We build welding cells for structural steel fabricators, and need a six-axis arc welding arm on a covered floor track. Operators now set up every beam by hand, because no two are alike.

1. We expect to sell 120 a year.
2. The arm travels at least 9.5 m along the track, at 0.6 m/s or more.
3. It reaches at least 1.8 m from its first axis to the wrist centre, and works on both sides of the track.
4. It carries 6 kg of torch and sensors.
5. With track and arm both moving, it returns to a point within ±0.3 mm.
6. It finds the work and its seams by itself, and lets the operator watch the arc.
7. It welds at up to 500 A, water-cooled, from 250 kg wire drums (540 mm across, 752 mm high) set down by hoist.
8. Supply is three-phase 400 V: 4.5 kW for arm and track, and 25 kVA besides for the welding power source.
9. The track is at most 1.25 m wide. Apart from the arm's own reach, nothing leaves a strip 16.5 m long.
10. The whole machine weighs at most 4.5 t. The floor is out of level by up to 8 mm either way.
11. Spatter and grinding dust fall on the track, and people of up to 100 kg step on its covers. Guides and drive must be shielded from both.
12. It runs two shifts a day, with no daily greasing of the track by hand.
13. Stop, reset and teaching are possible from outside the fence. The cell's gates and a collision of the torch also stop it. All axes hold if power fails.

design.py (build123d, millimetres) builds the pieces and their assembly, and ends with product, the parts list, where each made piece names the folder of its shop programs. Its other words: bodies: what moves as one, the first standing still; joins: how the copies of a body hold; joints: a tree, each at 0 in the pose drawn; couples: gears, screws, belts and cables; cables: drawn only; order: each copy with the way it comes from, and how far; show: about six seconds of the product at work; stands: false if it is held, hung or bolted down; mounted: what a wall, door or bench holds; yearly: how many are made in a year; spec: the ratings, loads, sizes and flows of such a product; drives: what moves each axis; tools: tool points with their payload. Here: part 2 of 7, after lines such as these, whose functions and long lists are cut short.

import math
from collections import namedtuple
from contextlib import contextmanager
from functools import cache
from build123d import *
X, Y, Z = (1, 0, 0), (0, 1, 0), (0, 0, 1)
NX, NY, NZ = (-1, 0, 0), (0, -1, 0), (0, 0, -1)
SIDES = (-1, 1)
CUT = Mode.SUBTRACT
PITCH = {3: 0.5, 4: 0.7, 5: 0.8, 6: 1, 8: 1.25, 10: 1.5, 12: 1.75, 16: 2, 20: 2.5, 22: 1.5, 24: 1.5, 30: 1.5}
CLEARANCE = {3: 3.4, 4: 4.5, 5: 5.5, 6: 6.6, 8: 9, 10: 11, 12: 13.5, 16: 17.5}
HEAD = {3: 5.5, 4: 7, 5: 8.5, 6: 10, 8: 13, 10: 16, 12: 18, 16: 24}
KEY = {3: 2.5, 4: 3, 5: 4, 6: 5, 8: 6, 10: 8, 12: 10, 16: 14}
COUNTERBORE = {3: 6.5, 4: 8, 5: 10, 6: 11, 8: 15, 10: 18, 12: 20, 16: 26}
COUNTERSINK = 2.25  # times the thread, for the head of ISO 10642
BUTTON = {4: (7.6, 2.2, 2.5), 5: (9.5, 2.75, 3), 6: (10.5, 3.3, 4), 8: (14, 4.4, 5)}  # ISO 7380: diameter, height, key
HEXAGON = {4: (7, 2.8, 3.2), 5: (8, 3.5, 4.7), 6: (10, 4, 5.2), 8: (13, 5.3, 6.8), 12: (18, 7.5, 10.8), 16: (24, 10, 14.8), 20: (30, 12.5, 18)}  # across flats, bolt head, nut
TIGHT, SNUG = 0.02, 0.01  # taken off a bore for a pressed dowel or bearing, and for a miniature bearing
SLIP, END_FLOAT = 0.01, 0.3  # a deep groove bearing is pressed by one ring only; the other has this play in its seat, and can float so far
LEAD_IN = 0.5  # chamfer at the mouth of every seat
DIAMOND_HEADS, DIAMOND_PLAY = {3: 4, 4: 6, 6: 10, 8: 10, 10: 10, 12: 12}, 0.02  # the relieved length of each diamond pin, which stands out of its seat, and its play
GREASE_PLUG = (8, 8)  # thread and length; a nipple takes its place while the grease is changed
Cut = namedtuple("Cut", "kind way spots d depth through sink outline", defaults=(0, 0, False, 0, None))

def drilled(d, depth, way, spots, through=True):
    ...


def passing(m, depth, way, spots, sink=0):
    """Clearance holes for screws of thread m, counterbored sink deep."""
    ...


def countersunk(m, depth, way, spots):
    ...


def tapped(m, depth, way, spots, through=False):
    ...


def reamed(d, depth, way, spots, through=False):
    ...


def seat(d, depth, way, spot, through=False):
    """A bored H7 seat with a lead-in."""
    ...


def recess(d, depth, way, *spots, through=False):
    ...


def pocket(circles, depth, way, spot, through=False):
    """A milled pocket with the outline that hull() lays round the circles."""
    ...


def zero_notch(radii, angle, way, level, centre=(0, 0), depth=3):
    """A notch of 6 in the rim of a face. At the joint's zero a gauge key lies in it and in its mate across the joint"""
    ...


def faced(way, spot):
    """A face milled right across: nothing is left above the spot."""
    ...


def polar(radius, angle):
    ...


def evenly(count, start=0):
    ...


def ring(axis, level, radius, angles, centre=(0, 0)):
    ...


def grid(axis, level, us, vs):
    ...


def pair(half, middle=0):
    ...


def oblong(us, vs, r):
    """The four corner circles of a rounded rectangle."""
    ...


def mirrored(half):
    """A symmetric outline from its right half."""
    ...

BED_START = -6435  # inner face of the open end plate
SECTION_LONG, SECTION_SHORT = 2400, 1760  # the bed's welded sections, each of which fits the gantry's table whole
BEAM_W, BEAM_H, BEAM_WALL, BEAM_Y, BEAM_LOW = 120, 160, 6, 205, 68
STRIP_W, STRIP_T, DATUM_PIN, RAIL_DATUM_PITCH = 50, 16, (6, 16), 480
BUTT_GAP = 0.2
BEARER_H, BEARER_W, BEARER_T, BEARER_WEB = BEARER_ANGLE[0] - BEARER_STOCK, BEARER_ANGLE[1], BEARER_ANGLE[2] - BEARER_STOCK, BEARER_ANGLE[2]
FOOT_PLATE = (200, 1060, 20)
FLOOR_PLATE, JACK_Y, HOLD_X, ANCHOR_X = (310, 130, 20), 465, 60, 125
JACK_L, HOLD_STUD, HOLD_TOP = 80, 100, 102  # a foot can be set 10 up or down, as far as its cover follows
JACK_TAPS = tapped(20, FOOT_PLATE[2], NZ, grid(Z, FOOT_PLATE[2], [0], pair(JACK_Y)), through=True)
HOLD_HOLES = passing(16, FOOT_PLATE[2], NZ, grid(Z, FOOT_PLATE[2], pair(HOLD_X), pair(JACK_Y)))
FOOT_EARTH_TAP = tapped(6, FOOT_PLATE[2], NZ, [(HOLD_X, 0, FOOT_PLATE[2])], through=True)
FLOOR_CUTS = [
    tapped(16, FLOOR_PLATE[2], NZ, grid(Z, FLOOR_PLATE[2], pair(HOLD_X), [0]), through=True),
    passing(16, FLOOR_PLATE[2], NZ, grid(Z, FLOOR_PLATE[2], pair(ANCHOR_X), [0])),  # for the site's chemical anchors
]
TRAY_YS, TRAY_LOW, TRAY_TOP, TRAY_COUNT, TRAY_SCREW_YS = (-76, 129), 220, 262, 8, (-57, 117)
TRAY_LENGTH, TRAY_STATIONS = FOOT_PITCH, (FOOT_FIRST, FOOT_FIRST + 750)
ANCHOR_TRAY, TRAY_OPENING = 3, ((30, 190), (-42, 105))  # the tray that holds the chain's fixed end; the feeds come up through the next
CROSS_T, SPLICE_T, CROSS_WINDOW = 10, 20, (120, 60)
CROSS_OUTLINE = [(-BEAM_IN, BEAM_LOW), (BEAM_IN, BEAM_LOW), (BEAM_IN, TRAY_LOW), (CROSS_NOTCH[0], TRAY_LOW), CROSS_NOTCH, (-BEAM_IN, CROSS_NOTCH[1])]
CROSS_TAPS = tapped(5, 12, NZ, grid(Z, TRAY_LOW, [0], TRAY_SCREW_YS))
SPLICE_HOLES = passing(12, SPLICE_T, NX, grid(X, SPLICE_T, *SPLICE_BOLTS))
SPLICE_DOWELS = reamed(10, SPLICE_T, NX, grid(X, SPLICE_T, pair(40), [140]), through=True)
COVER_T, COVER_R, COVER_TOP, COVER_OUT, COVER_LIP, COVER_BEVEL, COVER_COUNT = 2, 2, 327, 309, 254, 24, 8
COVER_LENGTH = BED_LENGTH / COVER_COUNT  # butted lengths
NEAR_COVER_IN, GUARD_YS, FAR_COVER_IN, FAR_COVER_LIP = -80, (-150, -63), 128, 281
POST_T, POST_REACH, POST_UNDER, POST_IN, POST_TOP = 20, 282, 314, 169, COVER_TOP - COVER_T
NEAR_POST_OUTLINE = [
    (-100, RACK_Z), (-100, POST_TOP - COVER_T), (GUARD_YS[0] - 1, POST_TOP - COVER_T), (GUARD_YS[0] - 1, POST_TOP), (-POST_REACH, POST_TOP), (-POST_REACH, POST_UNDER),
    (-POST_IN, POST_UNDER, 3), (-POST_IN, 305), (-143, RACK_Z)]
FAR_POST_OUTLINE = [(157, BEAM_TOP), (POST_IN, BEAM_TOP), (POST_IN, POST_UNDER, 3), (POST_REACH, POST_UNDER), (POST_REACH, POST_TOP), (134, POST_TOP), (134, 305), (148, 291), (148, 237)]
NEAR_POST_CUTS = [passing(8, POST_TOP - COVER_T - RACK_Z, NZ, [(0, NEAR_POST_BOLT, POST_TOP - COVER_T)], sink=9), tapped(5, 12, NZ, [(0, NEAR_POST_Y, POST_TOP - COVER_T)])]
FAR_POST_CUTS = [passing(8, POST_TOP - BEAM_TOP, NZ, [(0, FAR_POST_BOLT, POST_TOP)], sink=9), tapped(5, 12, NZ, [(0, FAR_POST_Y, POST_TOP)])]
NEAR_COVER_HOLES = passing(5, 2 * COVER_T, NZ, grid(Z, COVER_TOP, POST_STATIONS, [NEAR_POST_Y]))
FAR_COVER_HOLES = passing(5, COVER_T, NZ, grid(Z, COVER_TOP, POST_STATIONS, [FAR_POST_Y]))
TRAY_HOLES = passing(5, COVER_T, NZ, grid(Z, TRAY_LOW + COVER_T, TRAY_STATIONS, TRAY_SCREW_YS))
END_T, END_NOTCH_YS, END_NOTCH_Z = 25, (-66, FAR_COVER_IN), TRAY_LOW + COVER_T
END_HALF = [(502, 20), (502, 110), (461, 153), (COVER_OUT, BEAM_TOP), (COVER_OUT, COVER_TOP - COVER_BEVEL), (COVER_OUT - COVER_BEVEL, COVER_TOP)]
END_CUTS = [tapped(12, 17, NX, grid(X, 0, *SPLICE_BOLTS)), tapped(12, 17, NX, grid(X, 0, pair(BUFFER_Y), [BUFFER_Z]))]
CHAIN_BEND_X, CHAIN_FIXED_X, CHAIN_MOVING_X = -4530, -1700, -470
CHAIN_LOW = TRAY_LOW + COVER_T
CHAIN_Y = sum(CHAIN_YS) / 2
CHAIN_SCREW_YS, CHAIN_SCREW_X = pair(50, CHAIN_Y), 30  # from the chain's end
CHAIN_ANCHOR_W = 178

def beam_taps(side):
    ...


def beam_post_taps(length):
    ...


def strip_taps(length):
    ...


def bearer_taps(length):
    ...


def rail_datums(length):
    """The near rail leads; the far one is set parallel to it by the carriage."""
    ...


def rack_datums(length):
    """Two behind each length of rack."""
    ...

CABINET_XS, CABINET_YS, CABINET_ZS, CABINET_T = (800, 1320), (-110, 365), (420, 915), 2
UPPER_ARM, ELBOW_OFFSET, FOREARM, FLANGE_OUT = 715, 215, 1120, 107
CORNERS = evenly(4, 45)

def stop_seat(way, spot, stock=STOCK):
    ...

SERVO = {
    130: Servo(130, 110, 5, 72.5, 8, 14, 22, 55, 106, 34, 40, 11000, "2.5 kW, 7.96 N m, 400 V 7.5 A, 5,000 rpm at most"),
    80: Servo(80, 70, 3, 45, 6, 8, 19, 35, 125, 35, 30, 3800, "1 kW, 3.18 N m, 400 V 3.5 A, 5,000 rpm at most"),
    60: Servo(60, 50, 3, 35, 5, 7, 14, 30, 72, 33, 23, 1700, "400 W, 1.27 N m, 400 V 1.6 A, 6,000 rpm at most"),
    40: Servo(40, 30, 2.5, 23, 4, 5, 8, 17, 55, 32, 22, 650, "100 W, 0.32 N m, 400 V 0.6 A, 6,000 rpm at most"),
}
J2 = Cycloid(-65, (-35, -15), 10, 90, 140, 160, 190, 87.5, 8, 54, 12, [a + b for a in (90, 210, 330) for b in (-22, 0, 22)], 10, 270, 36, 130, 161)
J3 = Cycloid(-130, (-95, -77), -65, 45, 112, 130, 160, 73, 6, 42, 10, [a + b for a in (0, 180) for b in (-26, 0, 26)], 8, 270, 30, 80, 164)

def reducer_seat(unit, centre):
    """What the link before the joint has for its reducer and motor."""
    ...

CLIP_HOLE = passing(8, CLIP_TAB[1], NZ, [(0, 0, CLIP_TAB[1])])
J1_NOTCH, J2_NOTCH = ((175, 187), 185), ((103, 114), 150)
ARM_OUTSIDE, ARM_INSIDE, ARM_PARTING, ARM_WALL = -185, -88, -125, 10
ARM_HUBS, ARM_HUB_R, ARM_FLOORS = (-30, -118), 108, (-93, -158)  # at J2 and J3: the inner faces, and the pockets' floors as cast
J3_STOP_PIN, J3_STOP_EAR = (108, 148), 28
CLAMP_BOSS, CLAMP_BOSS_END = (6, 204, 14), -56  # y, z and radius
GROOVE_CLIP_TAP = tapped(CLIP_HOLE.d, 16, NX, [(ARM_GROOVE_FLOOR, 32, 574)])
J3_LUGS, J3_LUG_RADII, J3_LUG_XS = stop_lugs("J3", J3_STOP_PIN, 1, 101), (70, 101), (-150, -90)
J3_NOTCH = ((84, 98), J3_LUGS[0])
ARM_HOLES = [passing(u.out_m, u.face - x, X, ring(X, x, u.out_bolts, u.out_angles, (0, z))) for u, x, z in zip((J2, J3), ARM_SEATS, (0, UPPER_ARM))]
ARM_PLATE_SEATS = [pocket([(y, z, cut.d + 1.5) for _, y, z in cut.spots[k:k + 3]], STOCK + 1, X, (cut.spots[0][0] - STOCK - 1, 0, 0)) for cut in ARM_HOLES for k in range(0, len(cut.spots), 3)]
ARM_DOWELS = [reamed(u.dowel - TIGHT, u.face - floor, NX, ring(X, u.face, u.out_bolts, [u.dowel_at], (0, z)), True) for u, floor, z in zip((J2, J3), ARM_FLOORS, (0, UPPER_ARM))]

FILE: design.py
ARM_CUTS = [
    faced(NX, (ARM_HUBS[0], 0, 0)), recess(J2.flange_d + 6, 16, NX, (ARM_HUBS[0], 0, 0)), recess(J2.body_d + 4, 16, NX, (ARM_HUBS[0] - 16, 0, 0)), seat(J2.output_d, 3, NX, (J2.face + 3, 0, 0)),
    recess(176, J3_LUG_XS[1] + 2 - ARM_HUBS[1], NX, (J3_LUG_XS[1] + 2, 0, UPPER_ARM)), recess(J3.body_d + 4, 9, NX, (ARM_HUBS[1], 0, UPPER_ARM)), seat(J3.output_d, 3, NX, (J3.face + 3, 0, UPPER_ARM)),
    zero_notch(*J2_NOTCH, NX, ARM_HUBS[0]), zero_notch(*J3_NOTCH, NX, J3_LUG_XS[1], (0, UPPER_ARM)),
    *ARM_PLATE_SEATS, *ARM_DOWELS, *ARM_HOLES, tapped(6, 12, NX, [(CLAMP_BOSS_END, *CLAMP_BOSS[:2])]), GROOVE_CLIP_TAP,
    tapped(6, ARM_WALL, X, [(ARM_OUTSIDE, 68, 545)], True),  # left free for the user's own hoses
]

# Elbow, about the third axis
ELBOW_BOSS_R, ELBOW_NECK, ELBOW_PAD, ELBOW_REAR, ELBOW_STEP, ELBOW_FRONT, ELBOW_BARREL_R = 88, 45, 98, -262, -302, -346, 80
ELBOW_HAUNCH = (-253, 106, 81)  # the neck alone carries the forearm, so it swells under the box and runs on to the barrel
ELBOW_OUTLINE = [(0, 0, 84), (55, ELBOW_PAD - 7, 10), (ELBOW_REAR, ELBOW_PAD + 13, -10), (-284, 150, 12), (-330, 150, 12), ELBOW_HAUNCH]
ELBOW_POCKET, ELBOW_WEB = [(-103, 2, 9), (-76, 76, 9), (-207, 76, 9)], 10
ELBOW_EAR_POCKET = [ELBOW_POCKET[0], (-120, 76, 9), ELBOW_POCKET[2]]  # on the reducer's side it ends at the stop's ear
ELBOW_WEB_TAPS = tapped(8, 2 * ELBOW_WEB, X, [(-ELBOW_WEB, -112, 17), (-ELBOW_WEB, -188, 68)], True)  # for the machining fixture; the first then takes the harness's clip
ELBOW_BOX = [(-62, 119, 20), (0, 117, 20), (62, 119, 20), (34, 249, 48), (0, 251, 48), (-34, 249, 48)]
J4_SEAT, J4_OUTPUT, J4_INPUT, J4_RATIO = -325, -350, -285.5, 50  # large-bore strain wave unit 32
J4_FLANGE_D, J4_FLANGE_T, J4_BODY, J4_BODY_L, J4_BOLTS, J4_OUTPUT_D, J4_OUTPUT_BOLTS, J4_INPUT_D, J4_INPUT_BOLTS, J4_BORE, J4_SHAFT = 147, 11, 115, 32.5, 66, 97, 36, 68, 29.5, 48, 55
BELT_PITCH, J4_TEETH, J4_BELT_TEETH, J4_BELT_W, J4_BELT_Y = 5, (24, 48), 66, 10, -277  # T5 belts


def pitch_radius(teeth):
    return teeth * BELT_PITCH / math.tau


def belt_span(teeth, belt_teeth):
    """The distance between two pulleys in a belt of so many teeth."""
    straight = BELT_PITCH * (belt_teeth - sum(teeth) / 2)
    return (straight + math.sqrt(straight**2 - 8 * (pitch_radius(teeth[0]) - pitch_radius(teeth[1])) ** 2)) / 4


J4_MOTOR_Z = ELBOW_OFFSET - round(belt_span(J4_TEETH, J4_BELT_TEETH), 1)
J4_PLATE_T, J4_PLATE_W, J4_PLATE_ZS, J4_PLATE_EARS, J4_PLATE_EAR_ZS, J4_PLATE_SCREWS = 6, 158, (107, 272), 52, (112, 240), ((-52, 52), (128, 255))
J4_PLATE_HOLES = passing(6, J4_PLATE_T, NY, grid(Y, ELBOW_REAR + J4_PLATE_T, *J4_PLATE_SCREWS))
ELBOW_COVER_W, ELBOW_COVER_WALL, ELBOW_COVER_REAR, ELBOW_COVER_ZS, ELBOW_COVER_REAR_TOP = 164, 3, -118, (99, 297), 268
ELBOW_COVER_SCREWS, ELBOW_SOCKET_AT, ELBOW_HARNESS_AT, ELBOW_COVER_WAY = ((-238, 222), (-226, 127)), (-160, 135), (48, 140), 34
ELBOW_COVER_HOLES = [passing(5, ELBOW_COVER_WALL, (-s, 0, 0), [(s * ELBOW_COVER_W / 2, *at) for at in ELBOW_COVER_SCREWS]) for s in SIDES]
J4_PLATE_CUTS = [tapped(5, J4_PLATE_T, NY, ring(Y, ELBOW_REAR + J4_PLATE_T, SERVO[60].bolts, CORNERS, (0, J4_MOTOR_Z)), True)]
J4_PLATE_CUTS += [tapped(5, J4_PLATE_T, (-s, 0, 0), [(s * J4_PLATE_W / 2, *at) for at in ELBOW_COVER_SCREWS], True) for s in SIDES]
# The torch cable has a tube of its own through J4, which stands still. The thin leads wind round it, in the ring between it and the liner
GUIDE_TUBE, GUIDE_SPAN, GUIDE_MOUTH, GUIDE_EAR, GUIDE_FINS = (28, 24), (-128, 26), (60, 20), (7, 4), (45, 135)  # outside and bore; its ends, from the motor plate; the bell mouth's outside and length
GUIDE_HOLES = passing(4, GUIDE_EAR[1], NZ, grid(Z, GUIDE_EAR[1], pair(38), [0]))
J4_PLATE_CUTS += [tapped(GUIDE_HOLES.d, J4_PLATE_T, NY, [(x, ELBOW_REAR + J4_PLATE_T, ELBOW_OFFSET) for x, _, _ in GUIDE_HOLES.spots], True)]
FEEDER_PLATE_T, FEEDER_PLATE_W, FEEDER_PLATE_YS, FEEDER_PLATE_SCREWS, FEEDER_FEET = 12, 140, (-58, 265), ((-24, 24), (-35, 35)), ((-50, 50), (110, 245))
FEEDER_PLATE_HOLES = passing(8, FEEDER_PLATE_T, NZ, grid(Z, ELBOW_PAD + FEEDER_PLATE_T, *FEEDER_PLATE_SCREWS))
FEEDER_HOLES = passing(6, FEEDER_PLATE_T, Z, grid(Z, ELBOW_PAD, *FEEDER_FEET))
FEEDER_W, FEEDER_YS, FEEDER_ZS = 160, (10, 335), (120, 312)
FEEDER_LID_SCREWS, FEEDER_SEAM = ((60, 285), 134), 126  # of its side lids, and the level of their lower edge
FEEDER_TAPS = tapped(6, 10, Z, grid(Z, ELBOW_PAD + FEEDER_PLATE_T, *FEEDER_FEET))
FEEDER_WATER, FEEDER_NOSE = grid(Y, FEEDER_YS[0] - 50, pair(18), [148]), (30, FEEDER_YS[0] - 56, FEEDER_YS[0] - 40)  # the ends of its water couplings; the socket's thread, its tip and its root
FEEDER_INLETS = {"current": (20, -45, 165), "flow": (10, -11, 148), "return": (10, 11, 148), "gas": (10, 0, 176), "control": (10, 45, 165)}  # on its back: the line's diameter, x and z
TORCH_PLUG, TORCH_TAILS, COUPLING_L = (36, 54), grid(Z, ELBOW_OFFSET - 30, pair(9), [FEEDER_YS[0] - 88]), 18  # the torch cable's rear end, and the nipples of its water tails
ELBOW_FILLET, ELBOW_BELT_ROOM = 8.5, [(0, J4_MOTOR_Z - 2, 27), (0, ELBOW_OFFSET - 25, 36)]
ELBOW_BOSS_STOCK = 5  # the boss is cast level with the box, so that the casting lies flat
J4_NOTCH, J4_SLOTS = (74, 84), (-1.5, 6)  # the motor plate goes this far down and up in its slots
ELBOW_TAPS = tapped(6, 14, NY, grid(Y, ELBOW_REAR, *J4_PLATE_SCREWS))
ELBOW_CUTS = [
    recess(2 * ELBOW_BOSS_R + 8, ELBOW_BOSS_STOCK, X, (J3.flange[1] - ELBOW_BOSS_STOCK, 0, 0)), *reducer_seat(J3, (0, 0)),
    pocket(oblong(pair(62), (ELBOW_REAR + 34, 80), 12), 6, NZ, (0, 0, ELBOW_PAD + 6)), tapped(8, 16, NZ, grid(Z, ELBOW_PAD, *FEEDER_PLATE_SCREWS)),
    *(pocket(oblong((ELBOW_REAR, ELBOW_REAR + 44), (ELBOW_PAD, 320), ELBOW_FILLET), 84, (-s, 0, 0), (s * 83.5, 0, 0)) for s in SIDES), ELBOW_TAPS,
    faced(Y, (0, ELBOW_FRONT, 0)), recess(J4_FLANGE_D + 2, J4_SEAT - ELBOW_FRONT, Y, (0, ELBOW_FRONT, ELBOW_OFFSET)), seat(J4_BODY, J4_BODY_L + 1.5, Y, (0, J4_SEAT, ELBOW_OFFSET)),
    tapped(5, 12, Y, ring(Y, J4_SEAT, J4_BOLTS, evenly(12), (0, ELBOW_OFFSET))),
    *stop_seat(X, (J3.flange[1], *polar(*J3_STOP_PIN)), ELBOW_BOSS_STOCK), zero_notch(*J3_NOTCH, X, J3.flange[1]), zero_notch(J4_NOTCH, 90, Y, ELBOW_FRONT, (0, ELBOW_OFFSET)),
]
ELBOW_CORES = (60, 100)  # diameters of the cored bores of J3 and J4

# The flange between J4 and the forearm, along its own z from the reducer's output
ROLL_FLANGE_D, ROLL_FLANGE_T, ROLL_FLANGE_LIP, ROLL_FLANGE_BOLTS, ROLL_FLANGE_HUB = 160, 14, 2, 72, (112, 3)
LINER = (47, 43, 112)  # outside, bore, length
LINER_NEST, LINER_PLAY = (61, 3), (0.5, 0.1)  # its collar is shut in this counterbore by the reducer's output; the collar's play on the radius and endwise
ROLL_FLANGE_HOLES = passing(5, ROLL_FLANGE_T + ROLL_FLANGE_HUB[1], NZ, ring(Z, ROLL_FLANGE_T + ROLL_FLANGE_HUB[1], J4_OUTPUT_BOLTS, evenly(12)), sink=6)
ROLL_FLANGE_TAPS = tapped(6, ROLL_FLANGE_T + ROLL_FLANGE_LIP, NZ, ring(Z, ROLL_FLANGE_T, ROLL_FLANGE_BOLTS, evenly(8, 22.5)), True)
ROLL_FLANGE_NOTCH, ROLL_DOWEL, ROLL_DOWEL_ANGLES = zero_notch(J4_NOTCH, 90, Z, -ROLL_FLANGE_LIP), (6, 20), (0, 180)
ROLL_FLANGE_PINS = reamed(ROLL_DOWEL[0] - TIGHT, ROLL_FLANGE_T + ROLL_FLANGE_LIP, NZ, ring(Z, ROLL_FLANGE_T, ROLL_FLANGE_BOLTS, ROLL_DOWEL_ANGLES), True)

# Forearm, about the wrist centre
FOREARM_REAR, FOREARM_FLANGE_T, FOREARM_WALL = FOREARM + J4_OUTPUT - ROLL_FLANGE_T, 14, 6
FOREARM_ROWS = [(480, 66, -50, 69, 24), (540, 62, -56, 64, 32), (600, 60, -60, 61, 38), (680, 61, -61, 61, 44), (FOREARM_REAR - 8, 64, -64, 64, 58)]  # y, half width, under, top, corner
FORK_OUTLINE = [(0, 0, 53), (190, -218, -200), (430, -22, 30), (490, -33, 18), (492, 0, 18), (489, 54, 18), (230, -528, 600)]
FORK_GAP, FORK_SIDE, FORK_ROOT, FORK_HOLE, FORK_HOLE_Z = 62, 74, 335, 40, -2
FORK_BUSH = (34, 46, 10, 3)  # lines the hole: bore, rim, length and lip
FORK_ROOM = [(355, -16, 12), (440, -31, 12), (490, -29, 12), (490, 52, 12), (355, 53, 12)]
SIDE_COVER_RIM, SIDE_COVER_OUT, SIDE_COVER_WALL, SIDE_COVER_BOSS = FORK_SIDE - 2, 97, 4, 12
SIDE_COVER_SCREWS = [(415, 65), (415, -42)], [(270, 65), (120, 55), (-33, 33), (-45, -12), (-16, -44), (90, -26), (270, -19)]  # into the root, and through a prong
WRIST_BELT_W, WRIST_PULLEY_L, WRIST_PULLEY_X, WRIST_MOTOR_Z, WRIST_PLATE = 6, 9.5, 81.5, 34, (88, 46, 4)
WRIST_TEETH, WRIST_BELT_TEETH = {-1: (20, 20), 1: (16, 32)}, {-1: 170, 1: 204}  # J5 on the near side, J6 on the far one
WRIST_MOTORS = {s: (round(math.sqrt(belt_span(WRIST_TEETH[s], WRIST_BELT_TEETH[s]) ** 2 - WRIST_MOTOR_Z**2), 1), WRIST_MOTOR_Z) for s in SIDES}
WRIST_PLATE_HOLES = passing(4, WRIST_PLATE[2], NZ, grid(Z, WRIST_PLATE[2], pair(36), [0]))
WRIST_PLATE_TAPS = tapped(4, WRIST_PLATE[2], NZ, ring(Z, WRIST_PLATE[2], SERVO[40].bolts, CORNERS), True)
J5_OUTPUT, J5_BODY, J5_FLANGE, J5_BOLTS, J5_OUTPUT_D, J5_OUTPUT_BOLTS, J5_PILOT, J5_RATIO = -29, 62, (80, 7), 36, 52, 18, (20, 2), 100  # strain wave unit 17
BEARINGS = {"6805": (25, 28.8, 37, 7), "688": (8, 10.6, 16, 5), "686": (6, 8.2, 13, 5), "708": (8, 12.4, 22, 7)}  # bore, inner ring, outside, width
KEEPER_WASHER = (4.3, 12, 1)  # ISO 7093; three lap over the outer ring of the far prong's bearing, and keep it in its seat
KEEPER_TAPS = tapped(4, FORK_SIDE - FORK_GAP, NX, ring(X, FORK_SIDE, 23, evenly(3)), True)
J5_ZERO = (-25, -38)  # at J5's zero a pin of 4 goes through the far prong into the cheek cover
FOREARM_HOLES = passing(6, FOREARM_FLANGE_T, NY, ring(Y, FOREARM_REAR, ROLL_FLANGE_BOLTS, evenly(8, 22.5)))
# The forearm is too long to stand on the mill, so a dowel and a diamond pin locate its flange, and the mouth stays as cast
FOREARM_PINS = reamed(ROLL_DOWEL[0], FOREARM_FLANGE_T, NY, ring(Y, FOREARM_REAR, ROLL_FLANGE_BOLTS, ROLL_DOWEL_ANGLES), True)
FOREARM_CUTS = []
for s in SIDES:
    way, (y, z) = (-s, 0, 0), WRIST_MOTORS[s]
    FOREARM_CUTS += [
        pocket(oblong((-75, 522), (-72, 92), 12), 6, way, (s * (FORK_SIDE + 6), 0, 0)),
        pocket(oblong(pair(30, y), pair(21, z), 4.5), FORK_SIDE - FORK_GAP, way, (s * FORK_SIDE, 0, 0), True),
        tapped(4, 9, way, [(s * FORK_SIDE, y + u, z) for u, _, _ in WRIST_PLATE_HOLES.spots]),
        tapped(4, 11, way, [(s * FORK_SIDE, *at) for at in SIDE_COVER_SCREWS[0]]),
        tapped(4, FORK_SIDE - FORK_GAP, way, [(s * FORK_SIDE, *at) for at in SIDE_COVER_SCREWS[1]], True),
    ]
FOREARM_CUTS += [
    seat(J5_BODY, FORK_SIDE - FORK_GAP, X, (-FORK_SIDE, 0, 0), True), tapped(3, FORK_SIDE - FORK_GAP, X, ring(X, -FORK_SIDE, J5_BOLTS, evenly(8, 22.5)), True),
    seat(BEARINGS["6805"][2] - TIGHT, BEARINGS["6805"][3], NX, (FORK_SIDE, 0, 0)), recess(34, FORK_SIDE - FORK_GAP - BEARINGS["6805"][3], NX, (FORK_SIDE - BEARINGS["6805"][3], 0, 0), through=True),
    reamed(4, FORK_SIDE - FORK_GAP, NX, [(FORK_SIDE, *J5_ZERO)], True), KEEPER_TAPS,
]


def side_cover_holes(side):
    return passing(4, SIDE_COVER_OUT - FORK_SIDE, (-side, 0, 0), [(side * SIDE_COVER_OUT, *at) for group in SIDE_COVER_SCREWS for at in group], sink=6)


# Wrist body, about the wrist centre, with the flange looking down
DRUM_R, DRUM_TOP, DRUM_UNDER, WRIST_BORE = 58, -51, -98, 40
DRUM_STEP = 3  # beside the near cheek the drum is lower, and passes under the prong on its way into the fork
CHEEK_GAP, CHEEK_FACE, CHEEK_FLOOR, CHEEK_COVER_T = (-18, 30), 56, 45, 4
J6_PINION, J6_PINION_HEAD, J6_RATIO = (27, -72), (11.9, 13, 27), 30  # hypoid pinion's axis; its head's diameter and ends
# The pinion runs between two angular contact bearings. A shim sets its depth in the mesh, and a plug preloads it
PINION_SPAN, PINION_SHIM, PINION_PLUG, PINION_BOSS_R, PINION_KEY = 35, 0.5, (24, 10, 4), 17, (2, 6)  # the plug's thread, its length and its nose
PINION_END = PINION_SPAN + BEARINGS["708"][3]
PLUG_FACE = -PINION_END - sum(PINION_PLUG[1:])
# Three spur gears in the far cheek carry J6's drive from the axis of J5 to the pinion
CHEEK_MODULE, CHEEK_TEETH, IDLER_TEETH, CHEEK_GEAR_XS, CHEEK_BACKLASH = 1, 30, 48, (46.5, 53.5), 0.04
CHEEK_SPAN, CHEEK_HEADING = CHEEK_MODULE * (CHEEK_TEETH + IDLER_TEETH) / 2, math.degrees(math.atan2(J6_PINION[1], J6_PINION[0]))
IDLER_LEAN = math.degrees(math.acos(math.hypot(*J6_PINION) / 2 / CHEEK_SPAN))
IDLER, IDLER_SEAT, IDLER_PIN_SEAT = polar(CHEEK_SPAN, CHEEK_HEADING - IDLER_LEAN), CHEEK_GEAR_XS[0] + 1, 9
CHEEK_OUTLINE = [(0, 0, 27), (-24, -68, 14), (0, -73, 20), (*J6_PINION, 20.5)]
CHEEK_SCREWS, CHEEK_DOWELS = [(-20, 6), (20, 6), (-19, -68), (-22, -20), (4, -80)], [(0, 21), (-24, -52)]
ROLLER_BEARING, J6_CHAMBER, J6_WHEEL, J6_SEAL, SLEEVE_SEAL = (60, 90, 13), (78, 36), (76, 7, 43), (68, 78, 5), (43, 53, 4)
CAP_T, CAP_BOLTS, J6_WHEEL_BOLTS, TOOL_BOLTS = 6, 51.5, 25.5, 27
# The cap is centred on the bearing's outer ring, and clamps it through a shim. Ring, seat and cap are measured, and the shim is chosen to leave CAP_NIP under the cap before the screws draw it down.
CAP_REGISTER, CAP_NIP, CAP_SHIM = 1, 0.08, (80, ROLLER_BEARING[1] - 0.1, 0.5)
WHEEL_SHIM, WHEEL_SPIGOT, SLEEVE_SEAL_TOP, WRIST_PORT, J6_NOTCH = 0.5, 2, DRUM_TOP - 4, (23.5, -25, DRUM_TOP), ((47, 59), 270)
# A horn on the drum keeps the torch cable off the turning sleeve, and lets it bend no tighter than three diameters
HORN_THROAT, HORN_R, HORN_FLARE, HORN_H, HORN_W, HORN_WALL, HORN_FOOT = 37, 55, 30, 30, 68, 3, (98, 4)
HORN_HOLES = passing(4, HORN_FOOT[1], NZ, grid(Z, DRUM_TOP + HORN_FOOT[1], [18], pair(43)))
WRIST_HOLES = passing(4, CHEEK_GAP[0] - J5_OUTPUT, X, ring(X, J5_OUTPUT, J5_OUTPUT_BOLTS, evenly(6)))
DRUM_FACE, CHAMBER_ROOF = DRUM_UNDER + CAP_REGISTER + CAP_NIP, DRUM_UNDER + J6_CHAMBER[1]
PINION_BORE = Cut("tunnel", X, [(PLUG_FACE, *J6_PINION)], BEARINGS["708"][2], PINION_END + PINION_SHIM - PLUG_FACE)
WRIST_CUTS = [
    faced(Z, (0, 0, DRUM_FACE)), seat(ROLLER_BEARING[1], ROLLER_BEARING[2] - CAP_REGISTER - CAP_NIP, Z, (0, 0, DRUM_FACE)), recess(J6_CHAMBER[0], J6_CHAMBER[1] - ROLLER_BEARING[2], Z, (0, 0, DRUM_UNDER + ROLLER_BEARING[2])),
    seat(SLEEVE_SEAL[1], SLEEVE_SEAL_TOP - CHAMBER_ROOF, Z, (0, 0, CHAMBER_ROOF)), recess(J6_WHEEL[2] + 1, DRUM_TOP - SLEEVE_SEAL_TOP + 4, Z, (0, 0, SLEEVE_SEAL_TOP)), tapped(3, 8, Z, ring(Z, DRUM_FACE, CAP_BOLTS, evenly(8, 22.5))),
    pocket(oblong(CHEEK_GAP, pair(70), 11), 30 - DRUM_TOP, NZ, (0, 0, 30)), tapped(GREASE_PLUG[0], DRUM_TOP - CHAMBER_ROOF, NZ, [WRIST_PORT], True),
    tapped(HORN_HOLES.d, 9, NZ, [(x, y, DRUM_TOP) for x, y, _ in HORN_HOLES.spots]),
    pocket(oblong(pair(70), (DRUM_TOP - DRUM_STEP, 45), 9), 35, X, (J5_OUTPUT - 35, 0, 0)), seat(J5_PILOT[0], J5_PILOT[1] + 1, X, (J5_OUTPUT, 0, 0)), WRIST_HOLES,
    recess(PINION_PLUG[0] + 6, 4, X, (PLUG_FACE - 4, *J6_PINION)), PINION_BORE, tapped(PINION_PLUG[0], PINION_PLUG[1] + 1, X, PINION_BORE.spots),
    faced(NX, (CHEEK_FACE, 0, 0)), *(recess(CHEEK_MODULE * (teeth + 4), CHEEK_FACE - CHEEK_FLOOR, NX, (CHEEK_FACE, *at)) for teeth, at in ((CHEEK_TEETH, (0, 0)), (IDLER_TEETH, IDLER), (CHEEK_TEETH, J6_PINION))),
    seat(BEARINGS["686"][2] + SLIP, BEARINGS["686"][3], NX, (CHEEK_FLOOR, 0, 0)), recess(10, 1, NX, (CHEEK_FLOOR - BEARINGS["686"][3], 0, 0)),
    drilled(16, CHEEK_FLOOR - PINION_END, NX, [(CHEEK_FLOOR, *J6_PINION)]), reamed(BEARINGS["686"][0] - SLIP - TIGHT, IDLER_PIN_SEAT + 1, NX, [(CHEEK_FLOOR, *IDLER)]),
    tapped(3, 7, NX, [(CHEEK_FACE, *at) for at in CHEEK_SCREWS]), reamed(3 - TIGHT, 5, NX, [(CHEEK_FACE, *at) for at in CHEEK_DOWELS]),
]
COVER_RIM = 1.5  # the cross shaft floats between this rim of the cover and the floor of the cheek
CROSS_SHOULDER = FORK_SIDE - COVER_RIM - END_FLOAT - BEARINGS["688"][3]
CHEEK_COVER_CUTS = [
    seat(BEARINGS["688"][2] + SLIP, FORK_SIDE - COVER_RIM - CHEEK_FACE, X, (CHEEK_FACE, 0, 0)), drilled(14, FORK_SIDE - CHEEK_FACE, NX, [(FORK_SIDE, 0, 0)]),
    countersunk(3, CHEEK_COVER_T, NX, [(CHEEK_FACE + CHEEK_COVER_T, *at) for at in CHEEK_SCREWS]), reamed(3, CHEEK_COVER_T, NX, [(CHEEK_FACE + CHEEK_COVER_T, *at) for at in CHEEK_DOWELS], True),
    reamed(4, CHEEK_COVER_T, NX, [(CHEEK_FACE + CHEEK_COVER_T, *J5_ZERO)], True),
]
SHAFT_FLAT, SHAFT_END = 0.5, WRIST_PULLEY_X + WRIST_PULLEY_L  # depth of the flats that drive the pulleys
CAP_HOLES = passing(3, CAP_T + CAP_REGISTER, Z, ring(Z, DRUM_UNDER - CAP_T, CAP_BOLTS, evenly(8, 22.5)), sink=3.2)
CAP_NOTCH = zero_notch(*J6_NOTCH, Z, DRUM_UNDER - CAP_T, depth=2)
J6_WHEEL_Z = DRUM_UNDER + ROLLER_BEARING[2]
J6_WHEEL_HOLES = passing(3, J6_WHEEL[1] + WHEEL_SPIGOT, NZ, ring(Z, J6_WHEEL_Z + J6_WHEEL[1], J6_WHEEL_BOLTS, evenly(6, 30)), sink=3.2)
FLANGE_TOP = J6_WHEEL_Z - WHEEL_SPIGOT - 0.2  # the wheel's spigot and the flange share the bearing's bore, and clamp its inner ring

TOOL_FLANGE_CUTS = [tapped(4, 8, Z, ring(Z, -FLANGE_OUT, TOOL_BOLTS, evenly(6))), reamed(4 - TIGHT, 5, Z, ring(Z, -FLANGE_OUT, TOOL_BOLTS, [90])), tapped(3, 7.5, NZ, ring(Z, FLANGE_TOP, J6_WHEEL_BOLTS, evenly(6, 30)))]

# Torch and sensors, in the wrist's frame
INSULATOR_D, INSULATOR_UNDER, ADAPTER_D, ADAPTER_UNDER, ADAPTER_BOLTS, ADAPTER_FLAT, MOUNT_BOLTS = 100, -122, 92, -190, 38, -42, 33
# A disc covers the heads of the earthed screws. Flange, insulator, adapter and torch each have a register and a pin to the next
INSULATING_DISC, INSULATOR_LIP, MOUNT_SPIGOT, TORCH_DOWEL, ADAPTER_PIN, MOUNT_PIN = (66, 3), 2, 3, (4, 12), polar(40, 90), polar(MOUNT_BOLTS, 20)
DISC_SEAT = INSULATOR_UNDER + INSULATING_DISC[1]
REGISTER_PLAY = 0.06  # on the radius of the insulator's two registers
INSULATOR_HOLES = passing(4, -FLANGE_OUT - DISC_SEAT, Z, ring(Z, DISC_SEAT, TOOL_BOLTS, evenly(6)), sink=4.5)
INSULATOR_CUTS = [
    INSULATOR_HOLES, tapped(5, 11.5, Z, ring(Z, INSULATOR_UNDER, ADAPTER_BOLTS, CORNERS)), reamed(4, -FLANGE_OUT - DISC_SEAT, Z, ring(Z, DISC_SEAT, TOOL_BOLTS, [90]), True),
    reamed(TORCH_DOWEL[0], 7, Z, [(*ADAPTER_PIN, INSULATOR_UNDER)]), zero_notch((46, 55), J6_NOTCH[1], NZ, INSULATOR_LIP - FLANGE_OUT),
]
ADAPTER_HOLES = passing(5, INSULATOR_UNDER - ADAPTER_UNDER, Z, ring(Z, ADAPTER_UNDER, ADAPTER_BOLTS, CORNERS), sink=28)
SENSOR_POST, SENSOR_POST_ZS, SENSOR_POST_SCREWS = 30, (-262, -128), (-140, -172)
SENSOR_POST_Y = ADAPTER_FLAT - SENSOR_POST / 2
ADAPTER_CUTS = [ADAPTER_HOLES, tapped(4, 9, Z, ring(Z, ADAPTER_UNDER, MOUNT_BOLTS, evenly(4))), faced(Y, (0, ADAPTER_FLAT, 0)), tapped(5, 11, Y, grid(Y, ADAPTER_FLAT, [0], SENSOR_POST_SCREWS))]
ADAPTER_CUTS += [reamed(TORCH_DOWEL[0] - TIGHT, TORCH_DOWEL[1] / 2, way, [spot]) for way, spot in ((NZ, (*ADAPTER_PIN, INSULATOR_UNDER)), (Z, (*MOUNT_PIN, ADAPTER_UNDER)))]
ADAPTER_OUTLET = drilled(25, ADAPTER_D / 2 - 12, NX, [(ADAPTER_D / 2, 0, -154)])  # for the sensors' cables
SENSOR_POST_HOLES = passing(5, SENSOR_POST, Y, grid(Y, ADAPTER_FLAT - SENSOR_POST, [0], SENSOR_POST_SCREWS), sink=8)
CAMERA_ARM_T, SENSOR_PLATE_T, ARC_CAMERA_Y = 8, 6, -192  # both are of laminate, so that no case touches the torch
CAMERA_ARM_HOLES = passing(4, CAMERA_ARM_T, X, [(-SENSOR_POST / 2 - CAMERA_ARM_T, *at) for at in ((SENSOR_POST_Y + 7, -156), (SENSOR_POST_Y - 7, -156), (ARC_CAMERA_Y + 7, -66), (ARC_CAMERA_Y - 7, -66))])
SENSOR_PLATE_HOLES = passing(5, SENSOR_PLATE_T, NX, [(SENSOR_POST / 2 + SENSOR_PLATE_T, *at) for at in ((SENSOR_POST_Y, -205), (SENSOR_POST_Y, -248), (-125, -258), (-135, -220))])
SENSOR_POST_CUTS = [
    SENSOR_POST_HOLES, tapped(4, 10, X, [(-SENSOR_POST / 2, y, z) for _, y, z in CAMERA_ARM_HOLES.spots[:2]]), tapped(5, 13, NX, [(SENSOR_POST / 2, y, z) for _, y, z in SENSOR_PLATE_HOLES.spots[:2]]),
]
ARC_CAMERA_TAPS = tapped(4, 10, X, [(-SENSOR_POST / 2, y, z) for _, y, z in CAMERA_ARM_HOLES.spots[2:]])
SEAM_SENSOR_TAPS = tapped(5, 13, NX, [(SENSOR_POST / 2, y, z) for _, y, z in SENSOR_PLATE_HOLES.spots[2:]])
MOUNT_HOLES = passing(4, 6, Z, ring(Z, ADAPTER_UNDER - 6, MOUNT_BOLTS, evenly(4)))
TORCH_CABLE, MOUNT_SOCKET = 22, (42, 45, ADAPTER_UNDER - 30)  # the socket of the mount's trip contacts: reach, angle and level
NECK_D, NECK_TOP, NECK_KNEE, NECK_R, NECK_ANGLE, NECK_RUN, NOZZLE = 24, -300, -490, 50, 50, 42, (28, 66)
NECK_END = Pos(0, NECK_R, NECK_KNEE) * Rot(NECK_ANGLE, 0, 0) * Pos(0, -NECK_R, -NECK_RUN)


# ---------------------------------------------------------------- controller cabinet
PANEL_Y, PANEL_T = -80, 4  # the mounting plate's back, and its thickness
PANEL_FRONT = PANEL_Y + PANEL_T
MODULES = {  # width, height, depth; the middles (x, z) of its copies on the mounting plate
    "Servo drive": ((56, 160, 170), [(858 + 67 * k, 795) for k in range(7)]),
    "Motion computer": ((130, 100, 60), [(891, 625)]),
    "Power supply": ((65, 100, 125), [(993, 625)]),
    "Safety relay": ((45, 100, 115), [(1052, 625)]),
    "Contactor": ((45, 80, 90), [(1103, 625), (1151, 625)]),
    "Mains filter": ((60, 100, 70), [(1212, 625)]),
    "Branch breaker": ((54, 66, 70), [(1210, 495)]),
    "Track battery": ((30, 50, 30), [(1120, 495)]),
    "Braking resistor": ((36, 200, 25), [(1270, 565)]),
    "Earth bar": ((20, 60, 20), [(1160, 495)]),
}
MODULE_TAB = 16
BOARD, BOARD_AT, BOARD_SCREWS, STANDOFF = (190, 80, 1.6), (1000, 490), ((-90, 0, 90), (-35, 35)), (4.2, 10)
BOARD_PLUGS = {1: (72, -24), 2: (-40, -24), **{3 + k: (-72 + 24 * k, 22) for k in range(7)}}  # supply, release signals, seven brakes
DOOR_RIM, GASKET, GASKET_GAP, GASKET_NIP = 22, (5, 17), 3.5, 1.5  # the gasket's edges from the cabinet's, its thickness when the door is shut, and its squeeze
FRAME_FRONT = CABINET_YS[1] + CABINET_T
DOOR_BACK = FRAME_FRONT + GASKET_GAP
DOOR_FRONT = DOOR_BACK + CABINET_T
HINGE_OFFSET, HINGE_ZS, HINGE_H, HINGE_LEAF, DOOR_SWING, CLINCH_HOLE = (6, 8.5), (500, 835), 50, 6, 120, 6.4  # its axis from the cabinet's side and the door's front
HINGE_AXIS = (CABINET_XS[1] + HINGE_OFFSET[0], DOOR_FRONT + HINGE_OFFSET[1])
HINGE_HOLES = passing(5, 4, NX, grid(X, 4 - HINGE_OFFSET[0], [-45], pair(15)))
HINGE_TAPS = tapped(5, HINGE_LEAF, Y, grid(Y, -HINGE_OFFSET[1], [-38], pair(15)), True)
DOOR_HOLES = passing(5, CABINET_T, Y, [(HINGE_AXIS[0] + x, DOOR_BACK, z + w) for z in HINGE_ZS for x, _, w in HINGE_TAPS.spots])
CLINCH_HOLES = drilled(CLINCH_HOLE, CABINET_T, NX, [(CABINET_XS[1], HINGE_AXIS[1] + y, z + w) for z in HINGE_ZS for _, y, w in HINGE_HOLES.spots])
LATCH_AT, LATCH_L, LATCH_REACH, LATCH_TONGUE_T = (845, 670), 18, 31, 4
DOOR_BUTTONS = {"Stop button": (900, 840), "Release button": (1000, 840), "Axis selector": (1060, 840)}
MAIN_SWITCH_AT, MAIN_SWITCH, MAIN_SWITCH_KNOB = (1220, 840), (60, 50), 38
MAIN_SWITCH_HOLES = passing(4, CABINET_T, NY, grid(Y, DOOR_FRONT, *(pair(24, v) for v in MAIN_SWITCH_AT)))
GRILLE, GRILLE_OPENING, DOOR_GRILLE_AT = (150, 14), 112, (990, 560)  # the fan blows in through one filter, and the air leaves by the other
GRILLE_HOLES = passing(4, GRILLE[1], NZ, grid(Z, GRILLE[1], pair(52.5), pair(52.5)), sink=8)
DOOR_GRILLE_HOLES = passing(4, CABINET_T, NY, [(DOOR_GRILLE_AT[0] + u, DOOR_FRONT, DOOR_GRILLE_AT[1] + v) for u, v, _ in GRILLE_HOLES.spots])
HANDLE_AT, HANDLE_SPAN, PENDANT_AT = (112, 790), 92, (-42, 778)
HANDLE_HOLES = passing(5, CABINET_T, NX, grid(X, CABINET_XS[0] + CABINET_T, pair(HANDLE_SPAN / 2, HANDLE_AT[0]), [HANDLE_AT[1]]))
PENDANT_HOLES = passing(4, CABINET_T, NX, grid(X, CABINET_XS[0] + CABINET_T, pair(18, PENDANT_AT[0]), [PENDANT_AT[1]]))
FAN, FAN_AT = (120, 38), (190, 790)
FAN_HOLES = passing(4, CABINET_T, NX, [(CABINET_XS[1], FAN_AT[0] + u, FAN_AT[1] + v) for u, v, _ in GRILLE_HOLES.spots])
CABINET_ENTRY = ((900, 1200), (60, 130))  # the cables' way in through the floor
ENTRY_FRAME = (15, 10)  # the width of its rim, and its height
ENTRY_HOLES = passing(4, CABINET_T, Z, grid(Z, CABINET_ZS[0], (CABINET_ENTRY[0][0] - 7, CABINET_ENTRY[0][1] + 7), (75, 115)))
DOOR_EARTH_HOLE = passing(6, CABINET_T, NY, [(1230, DOOR_FRONT, 700)])
# The door's leads hang in one loop between a clip on the cabinet's side and a clip on the door, clear of the frame at any swing
LOOM_Z, LOOM_DROP, LOOM_R = 640, 160, 56
SIDE_CLIP_HOLE = passing(CLIP_HOLE.d, CABINET_T, NX, [(CABINET_XS[1], 307, LOOM_Z)])
DOOR_CLIP_HOLE = passing(CLIP_HOLE.d, CABINET_T, NY, [(1112, DOOR_FRONT, LOOM_Z)])


def module_holes(name):
    high = MODULES[name][0][1]
    return passing(4, 2, NY, grid(Y, 2, [0], pair(high / 2 + MODULE_TAB / 2 + 1)))


PANEL_TAPS = tapped(4, PANEL_T, NY, [(x, PANEL_FRONT, z + spot[2]) for name, (_, copies) in MODULES.items() for x, z in copies for spot in module_holes(name).spots], True)
PANEL_STANDOFFS = [(BOARD_AT[0] + u, BOARD_AT[1] + v) for u in BOARD_SCREWS[0] for v in BOARD_SCREWS[1]]
BOARD_HOLES = passing(3, BOARD[2], NZ, grid(Z, BOARD[2], *BOARD_SCREWS))


# ---------------------------------------------------------------- sketches and features


def across(axis, level):
    """The sketch plane across an axis, whose coordinates are those of point()."""
    return Plane.YZ.offset(level) if axis[0] else Plane.XZ.offset(-level) if axis[1] else Plane.XY.offset(level)


def along(spot, way, spin=0):
    """The place at spot whose own z points along way."""
    return Location(Plane(spot, x_dir=Y if way[0] else X, z_dir=way)) * Rot(0, 0, spin)


def rounded(corners):
    """A polygon through corners (u, v) or (u, v, radius)."""
    bends = []
    for before, (u, v, *r), after in zip(corners[-1:] + corners[:-1], corners, corners[1:] + corners[:1]):
        here = Vector(u, v)
        back, on = (Vector(*before[:2]) - here).normalized(), (Vector(*after[:2]) - here).normalized()
        half = math.radians(back.get_angle(on)) / 2
        r = r[0] if r else 0
        bends.append((here + back * (r / math.tan(half)), here + (back + on).normalized() * (r / math.sin(half) - r), here + on * (r / math.tan(half))))
    edges = []
    for (start, middle, end), following in zip(bends, bends[1:] + bends[:1]):
        if (end - start).length > 1e-6:
            edges.append(Edge.make_three_point_arc(start, middle, end))
        if (following[0] - end).length > 1e-6:
            edges.append(Edge.make_line(end, following[0]))
    return Face(Wire(edges))


def hull(circles, inset=0):
    """The outline that runs anticlockwise round circles (u, v, radius); a negative radius makes a hollow flank."""
    circles = [(Vector(u, v), r - inset) for u, v, r in circles]
    if len(circles) == 1:
        return Face(Wire.make_circle(circles[0][1], Plane(circles[0][0])))
    normals = []
    for (a, ra), (b, rb) in zip(circles, circles[1:] + circles[:1]):
        normals.append(math.atan2((b - a).Y, (b - a).X) - math.acos((ra - rb) / (b - a).length))
    rim = lambda k, turn: circles[k][0] + Vector(math.cos(turn), math.sin(turn)) * circles[k][1]
    edges = []
    for k, leaving in enumerate(normals):
        sweep = (leaving - normals[k - 1]) % math.tau - (math.tau if circles[k][1] < 0 else 0)
        edges.append(Edge.make_three_point_arc(rim(k, normals[k - 1]), rim(k, normals[k - 1] + sweep / 2), rim(k, leaving)))
        edges.append(Edge.make_line(rim(k, leaving), rim((k + 1) % len(circles), leaving)))
    return Face(Wire(edges))


def folded(line, t, r):
    """The section of a bent sheet: one face runs along line, the thickness t lies to its left, r is the inside radius."""
    line = [Vector(*p) for p in line]
    lefts = [Vector(-(b - a).Y, (b - a).X).normalized() for a, b in zip(line, line[1:])]
    near, far = [], []
    for p, a, b in zip(line, lefts[:1] + lefts, lefts + lefts[-1:]):
        q, turn = p + (a + b) * (t / (1 + a.dot(b))), a.cross(b).Z
        near.append((p.X, p.Y, 0 if abs(turn) < 1e-9 else r + t if turn > 0 else r))
        far.append((q.X, q.Y, 0 if abs(turn) < 1e-9 else r if turn > 0 else r + t))
    return rounded(near + far[::-1])


def pad(sketch, axis, start, end, mode=Mode.ADD):
    """Extrudes a sketch along an axis, from one level to another."""
    extrude(across(axis, start) * sketch, amount=end - start, dir=axis, mode=mode)


def block(xs, ys, zs, r=0, axis=Z, mode=Mode.ADD):
    """A box between limits, its edges along axis rounded by r."""
    span, us, vs = (xs, ys, zs) if axis[0] else (ys, xs, zs) if axis[1] else (zs, xs, ys)
    pad(rounded([(us[0], vs[0], r), (us[1], vs[0], r), (us[1], vs[1], r), (us[0], vs[1], r)]), axis, *span, mode)


def disc(d, axis, start, end, centre=(0, 0), mode=Mode.ADD):
    pad(hull([(*centre, d / 2)]), axis, start, end, mode)


def turned(profile, mode=Mode.ADD):
    """Revolves corners (radius, z) about z."""
    revolve(Plane.XZ * rounded(profile), Axis.Z, mode=mode)


def drafted(circles, axis, start, parting, end, draft=2, edge=(0, 0)):
    """A cast body with a hull() outline at its parting, drafted toward both ends, whose edges are rounded by edge."""
    levels = sorted({start, parting, end})
    slope = math.tan(math.radians(draft))
    body = Solid.make_loft([(across(axis, level) * hull(circles, abs(level - parting) * slope)).outer_wire() for level in levels], ruled=True)
    for level, r in zip((start, end), edge):
        if r:
            body = body.fillet(r, body.edges().filter_by_position(Axis((0, 0, 0), axis), level - 0.01, level + 0.01))
    return body


def hole_diameter(cut):
    return CLEARANCE[cut.d] if cut.kind in ("pass", "countersunk") else cut.d


def pilot_depth(cut):
    """A blind tapped hole is drilled two and a half pitches deeper than its thread."""
    return cut.depth + (0 if cut.through else 2.5 * PITCH[cut.d])


def machine(*cuts):
    """Takes holes, seats, pockets and faces out of the part that is being built."""
    for cut in cuts:
        axis = tuple(abs(v) for v in cut.way)
        level, sense = Vector(cut.spots[0]).dot(Vector(axis)), sum(cut.way)
        if cut.kind == "face":
            split(bisect_by=Plane(cut.spots[0], z_dir=cut.way), keep=Keep.TOP)
        elif cut.kind == "pocket":
            pad(hull(cut.outline), axis, *sorted((level, level + sense * cut.depth)), CUT)
        else:
            r = hole_diameter(cut) / 2
            mouth = [(r, 0)]
            if cut.sink:
                mouth = [(COUNTERBORE[cut.d] / 2, 0), (COUNTERBORE[cut.d] / 2, cut.sink), (r, cut.sink)]
            if cut.kind == "countersunk":
                mouth = [(COUNTERSINK * cut.d / 2, 0), (r, COUNTERSINK * cut.d / 2 - r)]
            if cut.kind == "seat":
                mouth = [(r + LEAD_IN, 0), (r, LEAD_IN)]
            floor = [(r, cut.depth), (0, cut.depth)]
            if cut.kind == "tap" and not cut.through:
                core = (cut.d - PITCH[cut.d]) / 2
                floor = [(r, cut.depth), (core, cut.depth), (core, pilot_depth(cut)), (0, pilot_depth(cut))]
            tool = Solid.revolve(Plane.XZ * rounded([(0, 0), *mouth, *floor]), 360, Axis.Z)
            add([along(spot, cut.way) * tool for spot in cut.spots], mode=CUT)


def tube_section(w, h, wall):
    """A cold-formed hollow section, with corners of twice the wall."""
    return Face(hull(oblong(pair(w / 2), pair(h / 2), 2 * wall)).outer_wire(), [hull(oblong(pair(w / 2), pair(h / 2), 2 * wall), wall).outer_wire()])


def slot(centre, width, travel):
    """A slotted hole; travel is the step (u, v) from its middle to the centre of one end."""
    return hull([(centre[0] + s * travel[0], centre[1] + s * travel[1], width / 2) for s in SIDES])


def involute(module, teeth, backlash, tooth_at=0):
    """A spur gear's outline at 20 degrees of pressure angle."""
    pitch = module * teeth / 2
    base, root, tip = pitch * math.cos(math.radians(20)), pitch - 1.25 * module, pitch + module
    unwound = lambda r: math.tan(math.acos(min(base / r, 1))) - math.acos(min(base / r, 1))
    half = lambda r: math.degrees((math.pi * module / 2 - backlash) / (2 * pitch) + unwound(pitch) - unwound(r))
    low = max(base, root)
    radii = [low + (tip - low) * f for f in (0, 0.15, 0.4, 0.7, 1)]
    edges = []
    for a in evenly(teeth, tooth_at):
        for s in SIDES:
            edges.append(Edge.make_spline([Vector(*polar(r, a + s * half(r))) for r in radii]))
            if low > root:
                edges.append(Edge.make_line(polar(root, a + s * half(low)), polar(low, a + s * half(low))))
        edges.append(Edge.make_three_point_arc(*(polar(tip, a + s * half(tip)) for s in (-1, 0, 1))))
        edges.append(Edge.make_three_point_arc(polar(root, a + half(low)), polar(root, a + 180 / teeth), polar(root, a + 360 / teeth - half(low))))
    return Face(Wire(edges))


# ---------------------------------------------------------------- standard parts


@cache
def make_cap_screw(m, length):  # ISO 4762
    with BuildPart() as screw:
        turned([(0, -length), (m / 2, -length), (m / 2, 0), (HEAD[m] / 2, 0), (HEAD[m] / 2, 0.9 * m), (HEAD[m] / 2 - 0.1 * m, m), (0, m)])
        with BuildSketch(Plane.XY.offset(m)):
            RegularPolygon(KEY[m] / 2, 6, major_radius=False)
        extrude(amount=-0.55 * m, mode=CUT)
    return screw.part


@cache
def make_button_screw(m, length):  # ISO 7380
    d, high, key = BUTTON[m]
    with BuildPart() as screw:
        turned([(0, -length), (m / 2, -length), (m / 2, 0), (d / 2, 0), (d / 2, 0.15 * high), (0.45 * d, 0.45 * high), (0.22 * d, high), (0, high)])
        with BuildSketch(Plane.XY.offset(high)):
            RegularPolygon(key / 2, 6, major_radius=False)
        extrude(amount=-0.6 * high, mode=CUT)
    return screw.part


@cache
def make_countersunk_screw(m, length):  # ISO 10642
    with BuildPart() as screw:
        turned([(0, -length), (m / 2, -length), (m / 2, -0.62 * m), (1.12 * m, 0), (0, 0)])
        with BuildSketch():
            RegularPolygon(m / 3, 6, major_radius=False)
        extrude(amount=-0.36 * m, mode=CUT)
    return screw.part


@cache
def make_set_screw(m, length):  # ISO 4026
    with BuildPart() as screw:
        disc(m, Z, -length, 0)
        with BuildSketch():
            RegularPolygon(m / 4, 6, major_radius=False)
        extrude(amount=-0.4 * m, mode=CUT)
    return screw.part


@cache
def make_hexagon_bolt(m, length):  # ISO 4017
    with BuildPart() as bolt:
        with BuildSketch():
            RegularPolygon(HEXAGON[m][0] / 2, 6, major_radius=False)
        extrude(amount=HEXAGON[m][1])
        disc(m, Z, -length, 0)
    return bolt.part


@cache
def make_nut(m):  # ISO 4032
    with BuildPart() as nut:
        with BuildSketch():
            RegularPolygon(HEXAGON[m][0] / 2, 6, major_radius=False)
            Circle(m / 2, mode=CUT)
        extrude(amount=HEXAGON[m][2])
    return nut.part


@cache
def make_dowel(d, length):  # ISO 2338
    with BuildPart() as dowel:
        Cylinder(d / 2, length, align=(Align.CENTER, Align.CENTER, Align.MIN))
        chamfer(dowel.edges().filter_by(GeomType.CIRCLE), d / 10)
    return dowel.part


@cache
def make_diamond_pin(d, length):
    """A dowel whose head is a slip fit, relieved as in DIN 6321 C, so that it bears only on two lands along its own x."""
    tip, waist, head = 0.62 * d, 0.38 * d, DIAMOND_HEADS[d]
    with BuildPart() as pin:
        add(make_dowel(d, length))
        with BuildSketch(Plane.XY.offset(length - head), mode=Mode.PRIVATE) as lands:
            Polygon((tip, 0), (0, waist), (-tip, 0), (0, -waist), align=None)
            Circle((d - DIAMOND_PLAY) / 2, mode=Mode.INTERSECT)
        with BuildSketch(Plane.XY.offset(length - head)):
            Circle(d)
            add(lands.sketch_local, mode=CUT)
        extrude(amount=head, mode=CUT)
    return pin.part


@cache
def make_ring(bore, outside, width):  # a washer, seal or bearing ring
    with BuildPart() as washer:
        with BuildSketch():
            Circle(outside / 2)
            Circle(bore / 2, mode=CUT)
        extrude(amount=width)
    return washer.part


# ---------------------------------------------------------------- track


def make_hold_down_stud():  # DIN 976
    with BuildPart() as stud:
        disc(HOLD_HOLES.d, Z, -HOLD_STUD, 0)
    return stud.part


def beam(length):
    with BuildPart() as tube:
        pad(tube_section(BEAM_W, BEAM_H, BEAM_WALL), X, 0, length)
        machine(*map(beam_taps, SIDES), beam_post_taps(length))
    return tube.part


def make_long_beam():
    return beam(SECTION_LONG)


def make_short_beam():
    return beam(SECTION_SHORT)


def rail_strip(length):
    with BuildPart() as strip:
        Box(length, STRIP_W, STRIP_T, align=(Align.MIN, Align.CENTER, Align.MIN))
        machine(strip_taps(length), rail_datums(length))
    return strip.part


def make_long_rail_strip():
    return rail_strip(SECTION_LONG)


def make_short_rail_strip():
    return rail_strip(SECTION_SHORT)


def rack_bearer(length):
    with BuildPart() as angle:
        with BuildSketch(Plane.YZ):
            Rectangle(BEARER_W, BEARER_T, align=(Align.MIN, Align.MAX))
            Rectangle(BEARER_WEB, BEARER_H, align=(Align.MIN, Align.MAX))
        extrude(amount=length)
        machine(bearer_taps(length), rack_datums(length))
    return angle.part


def make_long_rack_bearer():
    return rack_bearer(SECTION_LONG)


def make_short_rack_bearer():
    return rack_bearer(SECTION_SHORT)


def make_foot_plate():
    with BuildPart() as plate:
        with BuildSketch():
            RectangleRounded(*FOOT_PLATE[:2], 10)
        extrude(amount=FOOT_PLATE[2])
        machine(JACK_TAPS, HOLD_HOLES, FOOT_EARTH_TAP)
    return plate.part


def make_floor_plate():
    with BuildPart() as plate:
        with BuildSketch():
            RectangleRounded(*FLOOR_PLATE[:2], 10)
        extrude(amount=FLOOR_PLATE[2])
        machine(*FLOOR_CUTS)
    return plate.part


def make_cross_plate():
    with BuildPart() as plate:
        with BuildSketch(Plane.YZ):
            Polygon(*CROSS_OUTLINE, align=None)
            with Locations((0, (BEAM_LOW + TRAY_LOW) / 2)):
                SlotOverall(*CROSS_WINDOW, mode=CUT)
        extrude(amount=CROSS_T / 2, both=True)
        machine(CROSS_TAPS)
    return plate.part


def make_splice_plate():
    with BuildPart() as plate:
        with BuildSketch(Plane.YZ):
            Polygon(*CROSS_OUTLINE, align=None)
        extrude(amount=SPLICE_T)
        machine(SPLICE_HOLES, SPLICE_DOWELS)
    return plate.part


def end_plate(notched):
    with BuildPart() as plate:
        with BuildSketch(Plane.YZ):
            Polygon(*mirrored(END_HALF), align=None)
            if notched:  # lets the chain's loop run out past the end
                with Locations((END_NOTCH_YS[0], END_NOTCH_Z)):
                    Rectangle(END_NOTCH_YS[1] - END_NOTCH_YS[0], COVER_TOP, align=Align.MIN, mode=CUT)
        extrude(amount=-END_T)
        machine(*END_CUTS)
    return plate.part


def make_open_end_plate():
    return end_plate(True)


def make_closed_end_plate():
    return end_plate(False)


def cover_post(outline, cuts):
    with BuildPart() as post:
        pad(rounded(outline), X, *pair(POST_T / 2))
        machine(*cuts)
    return post.part


def make_near_post():
    return cover_post(NEAR_POST_OUTLINE, NEAR_POST_CUTS)


def make_far_post():
    return cover_post(FAR_POST_OUTLINE, FAR_POST_CUTS)


def make_near_cover():
    line = [(NEAR_COVER_IN, COVER_TOP), (COVER_BEVEL - COVER_OUT, COVER_TOP), (-COVER_OUT, COVER_TOP - COVER_BEVEL), (-COVER_OUT, COVER_LIP)]
    with BuildPart() as cover:
        pad(folded(line, COVER_T, COVER_R), X, BUTT_GAP, COVER_LENGTH - BUTT_GAP)
        machine(NEAR_COVER_HOLES)
    return cover.part


def make_far_cover():
    line = [(COVER_OUT, COVER_LIP), (COVER_OUT, COVER_TOP - COVER_BEVEL), (COVER_OUT - COVER_BEVEL, COVER_TOP), (FAR_COVER_IN, COVER_TOP), (FAR_COVER_IN, FAR_COVER_LIP)]
    with BuildPart() as cover:
        pad(folded(line, COVER_T, COVER_R), X, BUTT_GAP, COVER_LENGTH - BUTT_GAP)
        machine(FAR_COVER_HOLES)
    return cover.part


def make_rack_guard():
    with BuildPart() as guard:
        block((BUTT_GAP, COVER_LENGTH - BUTT_GAP), GUARD_YS, (COVER_TOP - 2 * COVER_T, COVER_TOP - COVER_T))
        machine(NEAR_COVER_HOLES)
    return guard.part


ANCHOR_TRAY_X = BED_START + ANCHOR_TRAY * TRAY_LENGTH
TRAY_CHAIN_HOLES = passing(6, COVER_T, Z, grid(Z, TRAY_LOW, [CHAIN_FIXED_X - CHAIN_SCREW_X - ANCHOR_TRAY_X], pair(CHAIN_ANCHOR_W / 2 - 7, CHAIN_Y)))


def make_chain_tray():
    line = [(TRAY_YS[0], TRAY_TOP), (TRAY_YS[0], TRAY_LOW), (TRAY_YS[1], TRAY_LOW), (TRAY_YS[1], TRAY_TOP)]
    with BuildPart() as tray:
        pad(folded(line, COVER_T, COVER_R), X, BUTT_GAP, TRAY_LENGTH - BUTT_GAP)
        block(*TRAY_OPENING, pair(5, TRAY_LOW), 20, mode=CUT)
        machine(TRAY_HOLES, TRAY_CHAIN_HOLES)
    return tray.part


SHELF_HOLES = passing(5, COVER_T, NZ, grid(Z, CHAIN_LOW + COVER_T, TRAY_STATIONS, TRAY_SCREW_YS))
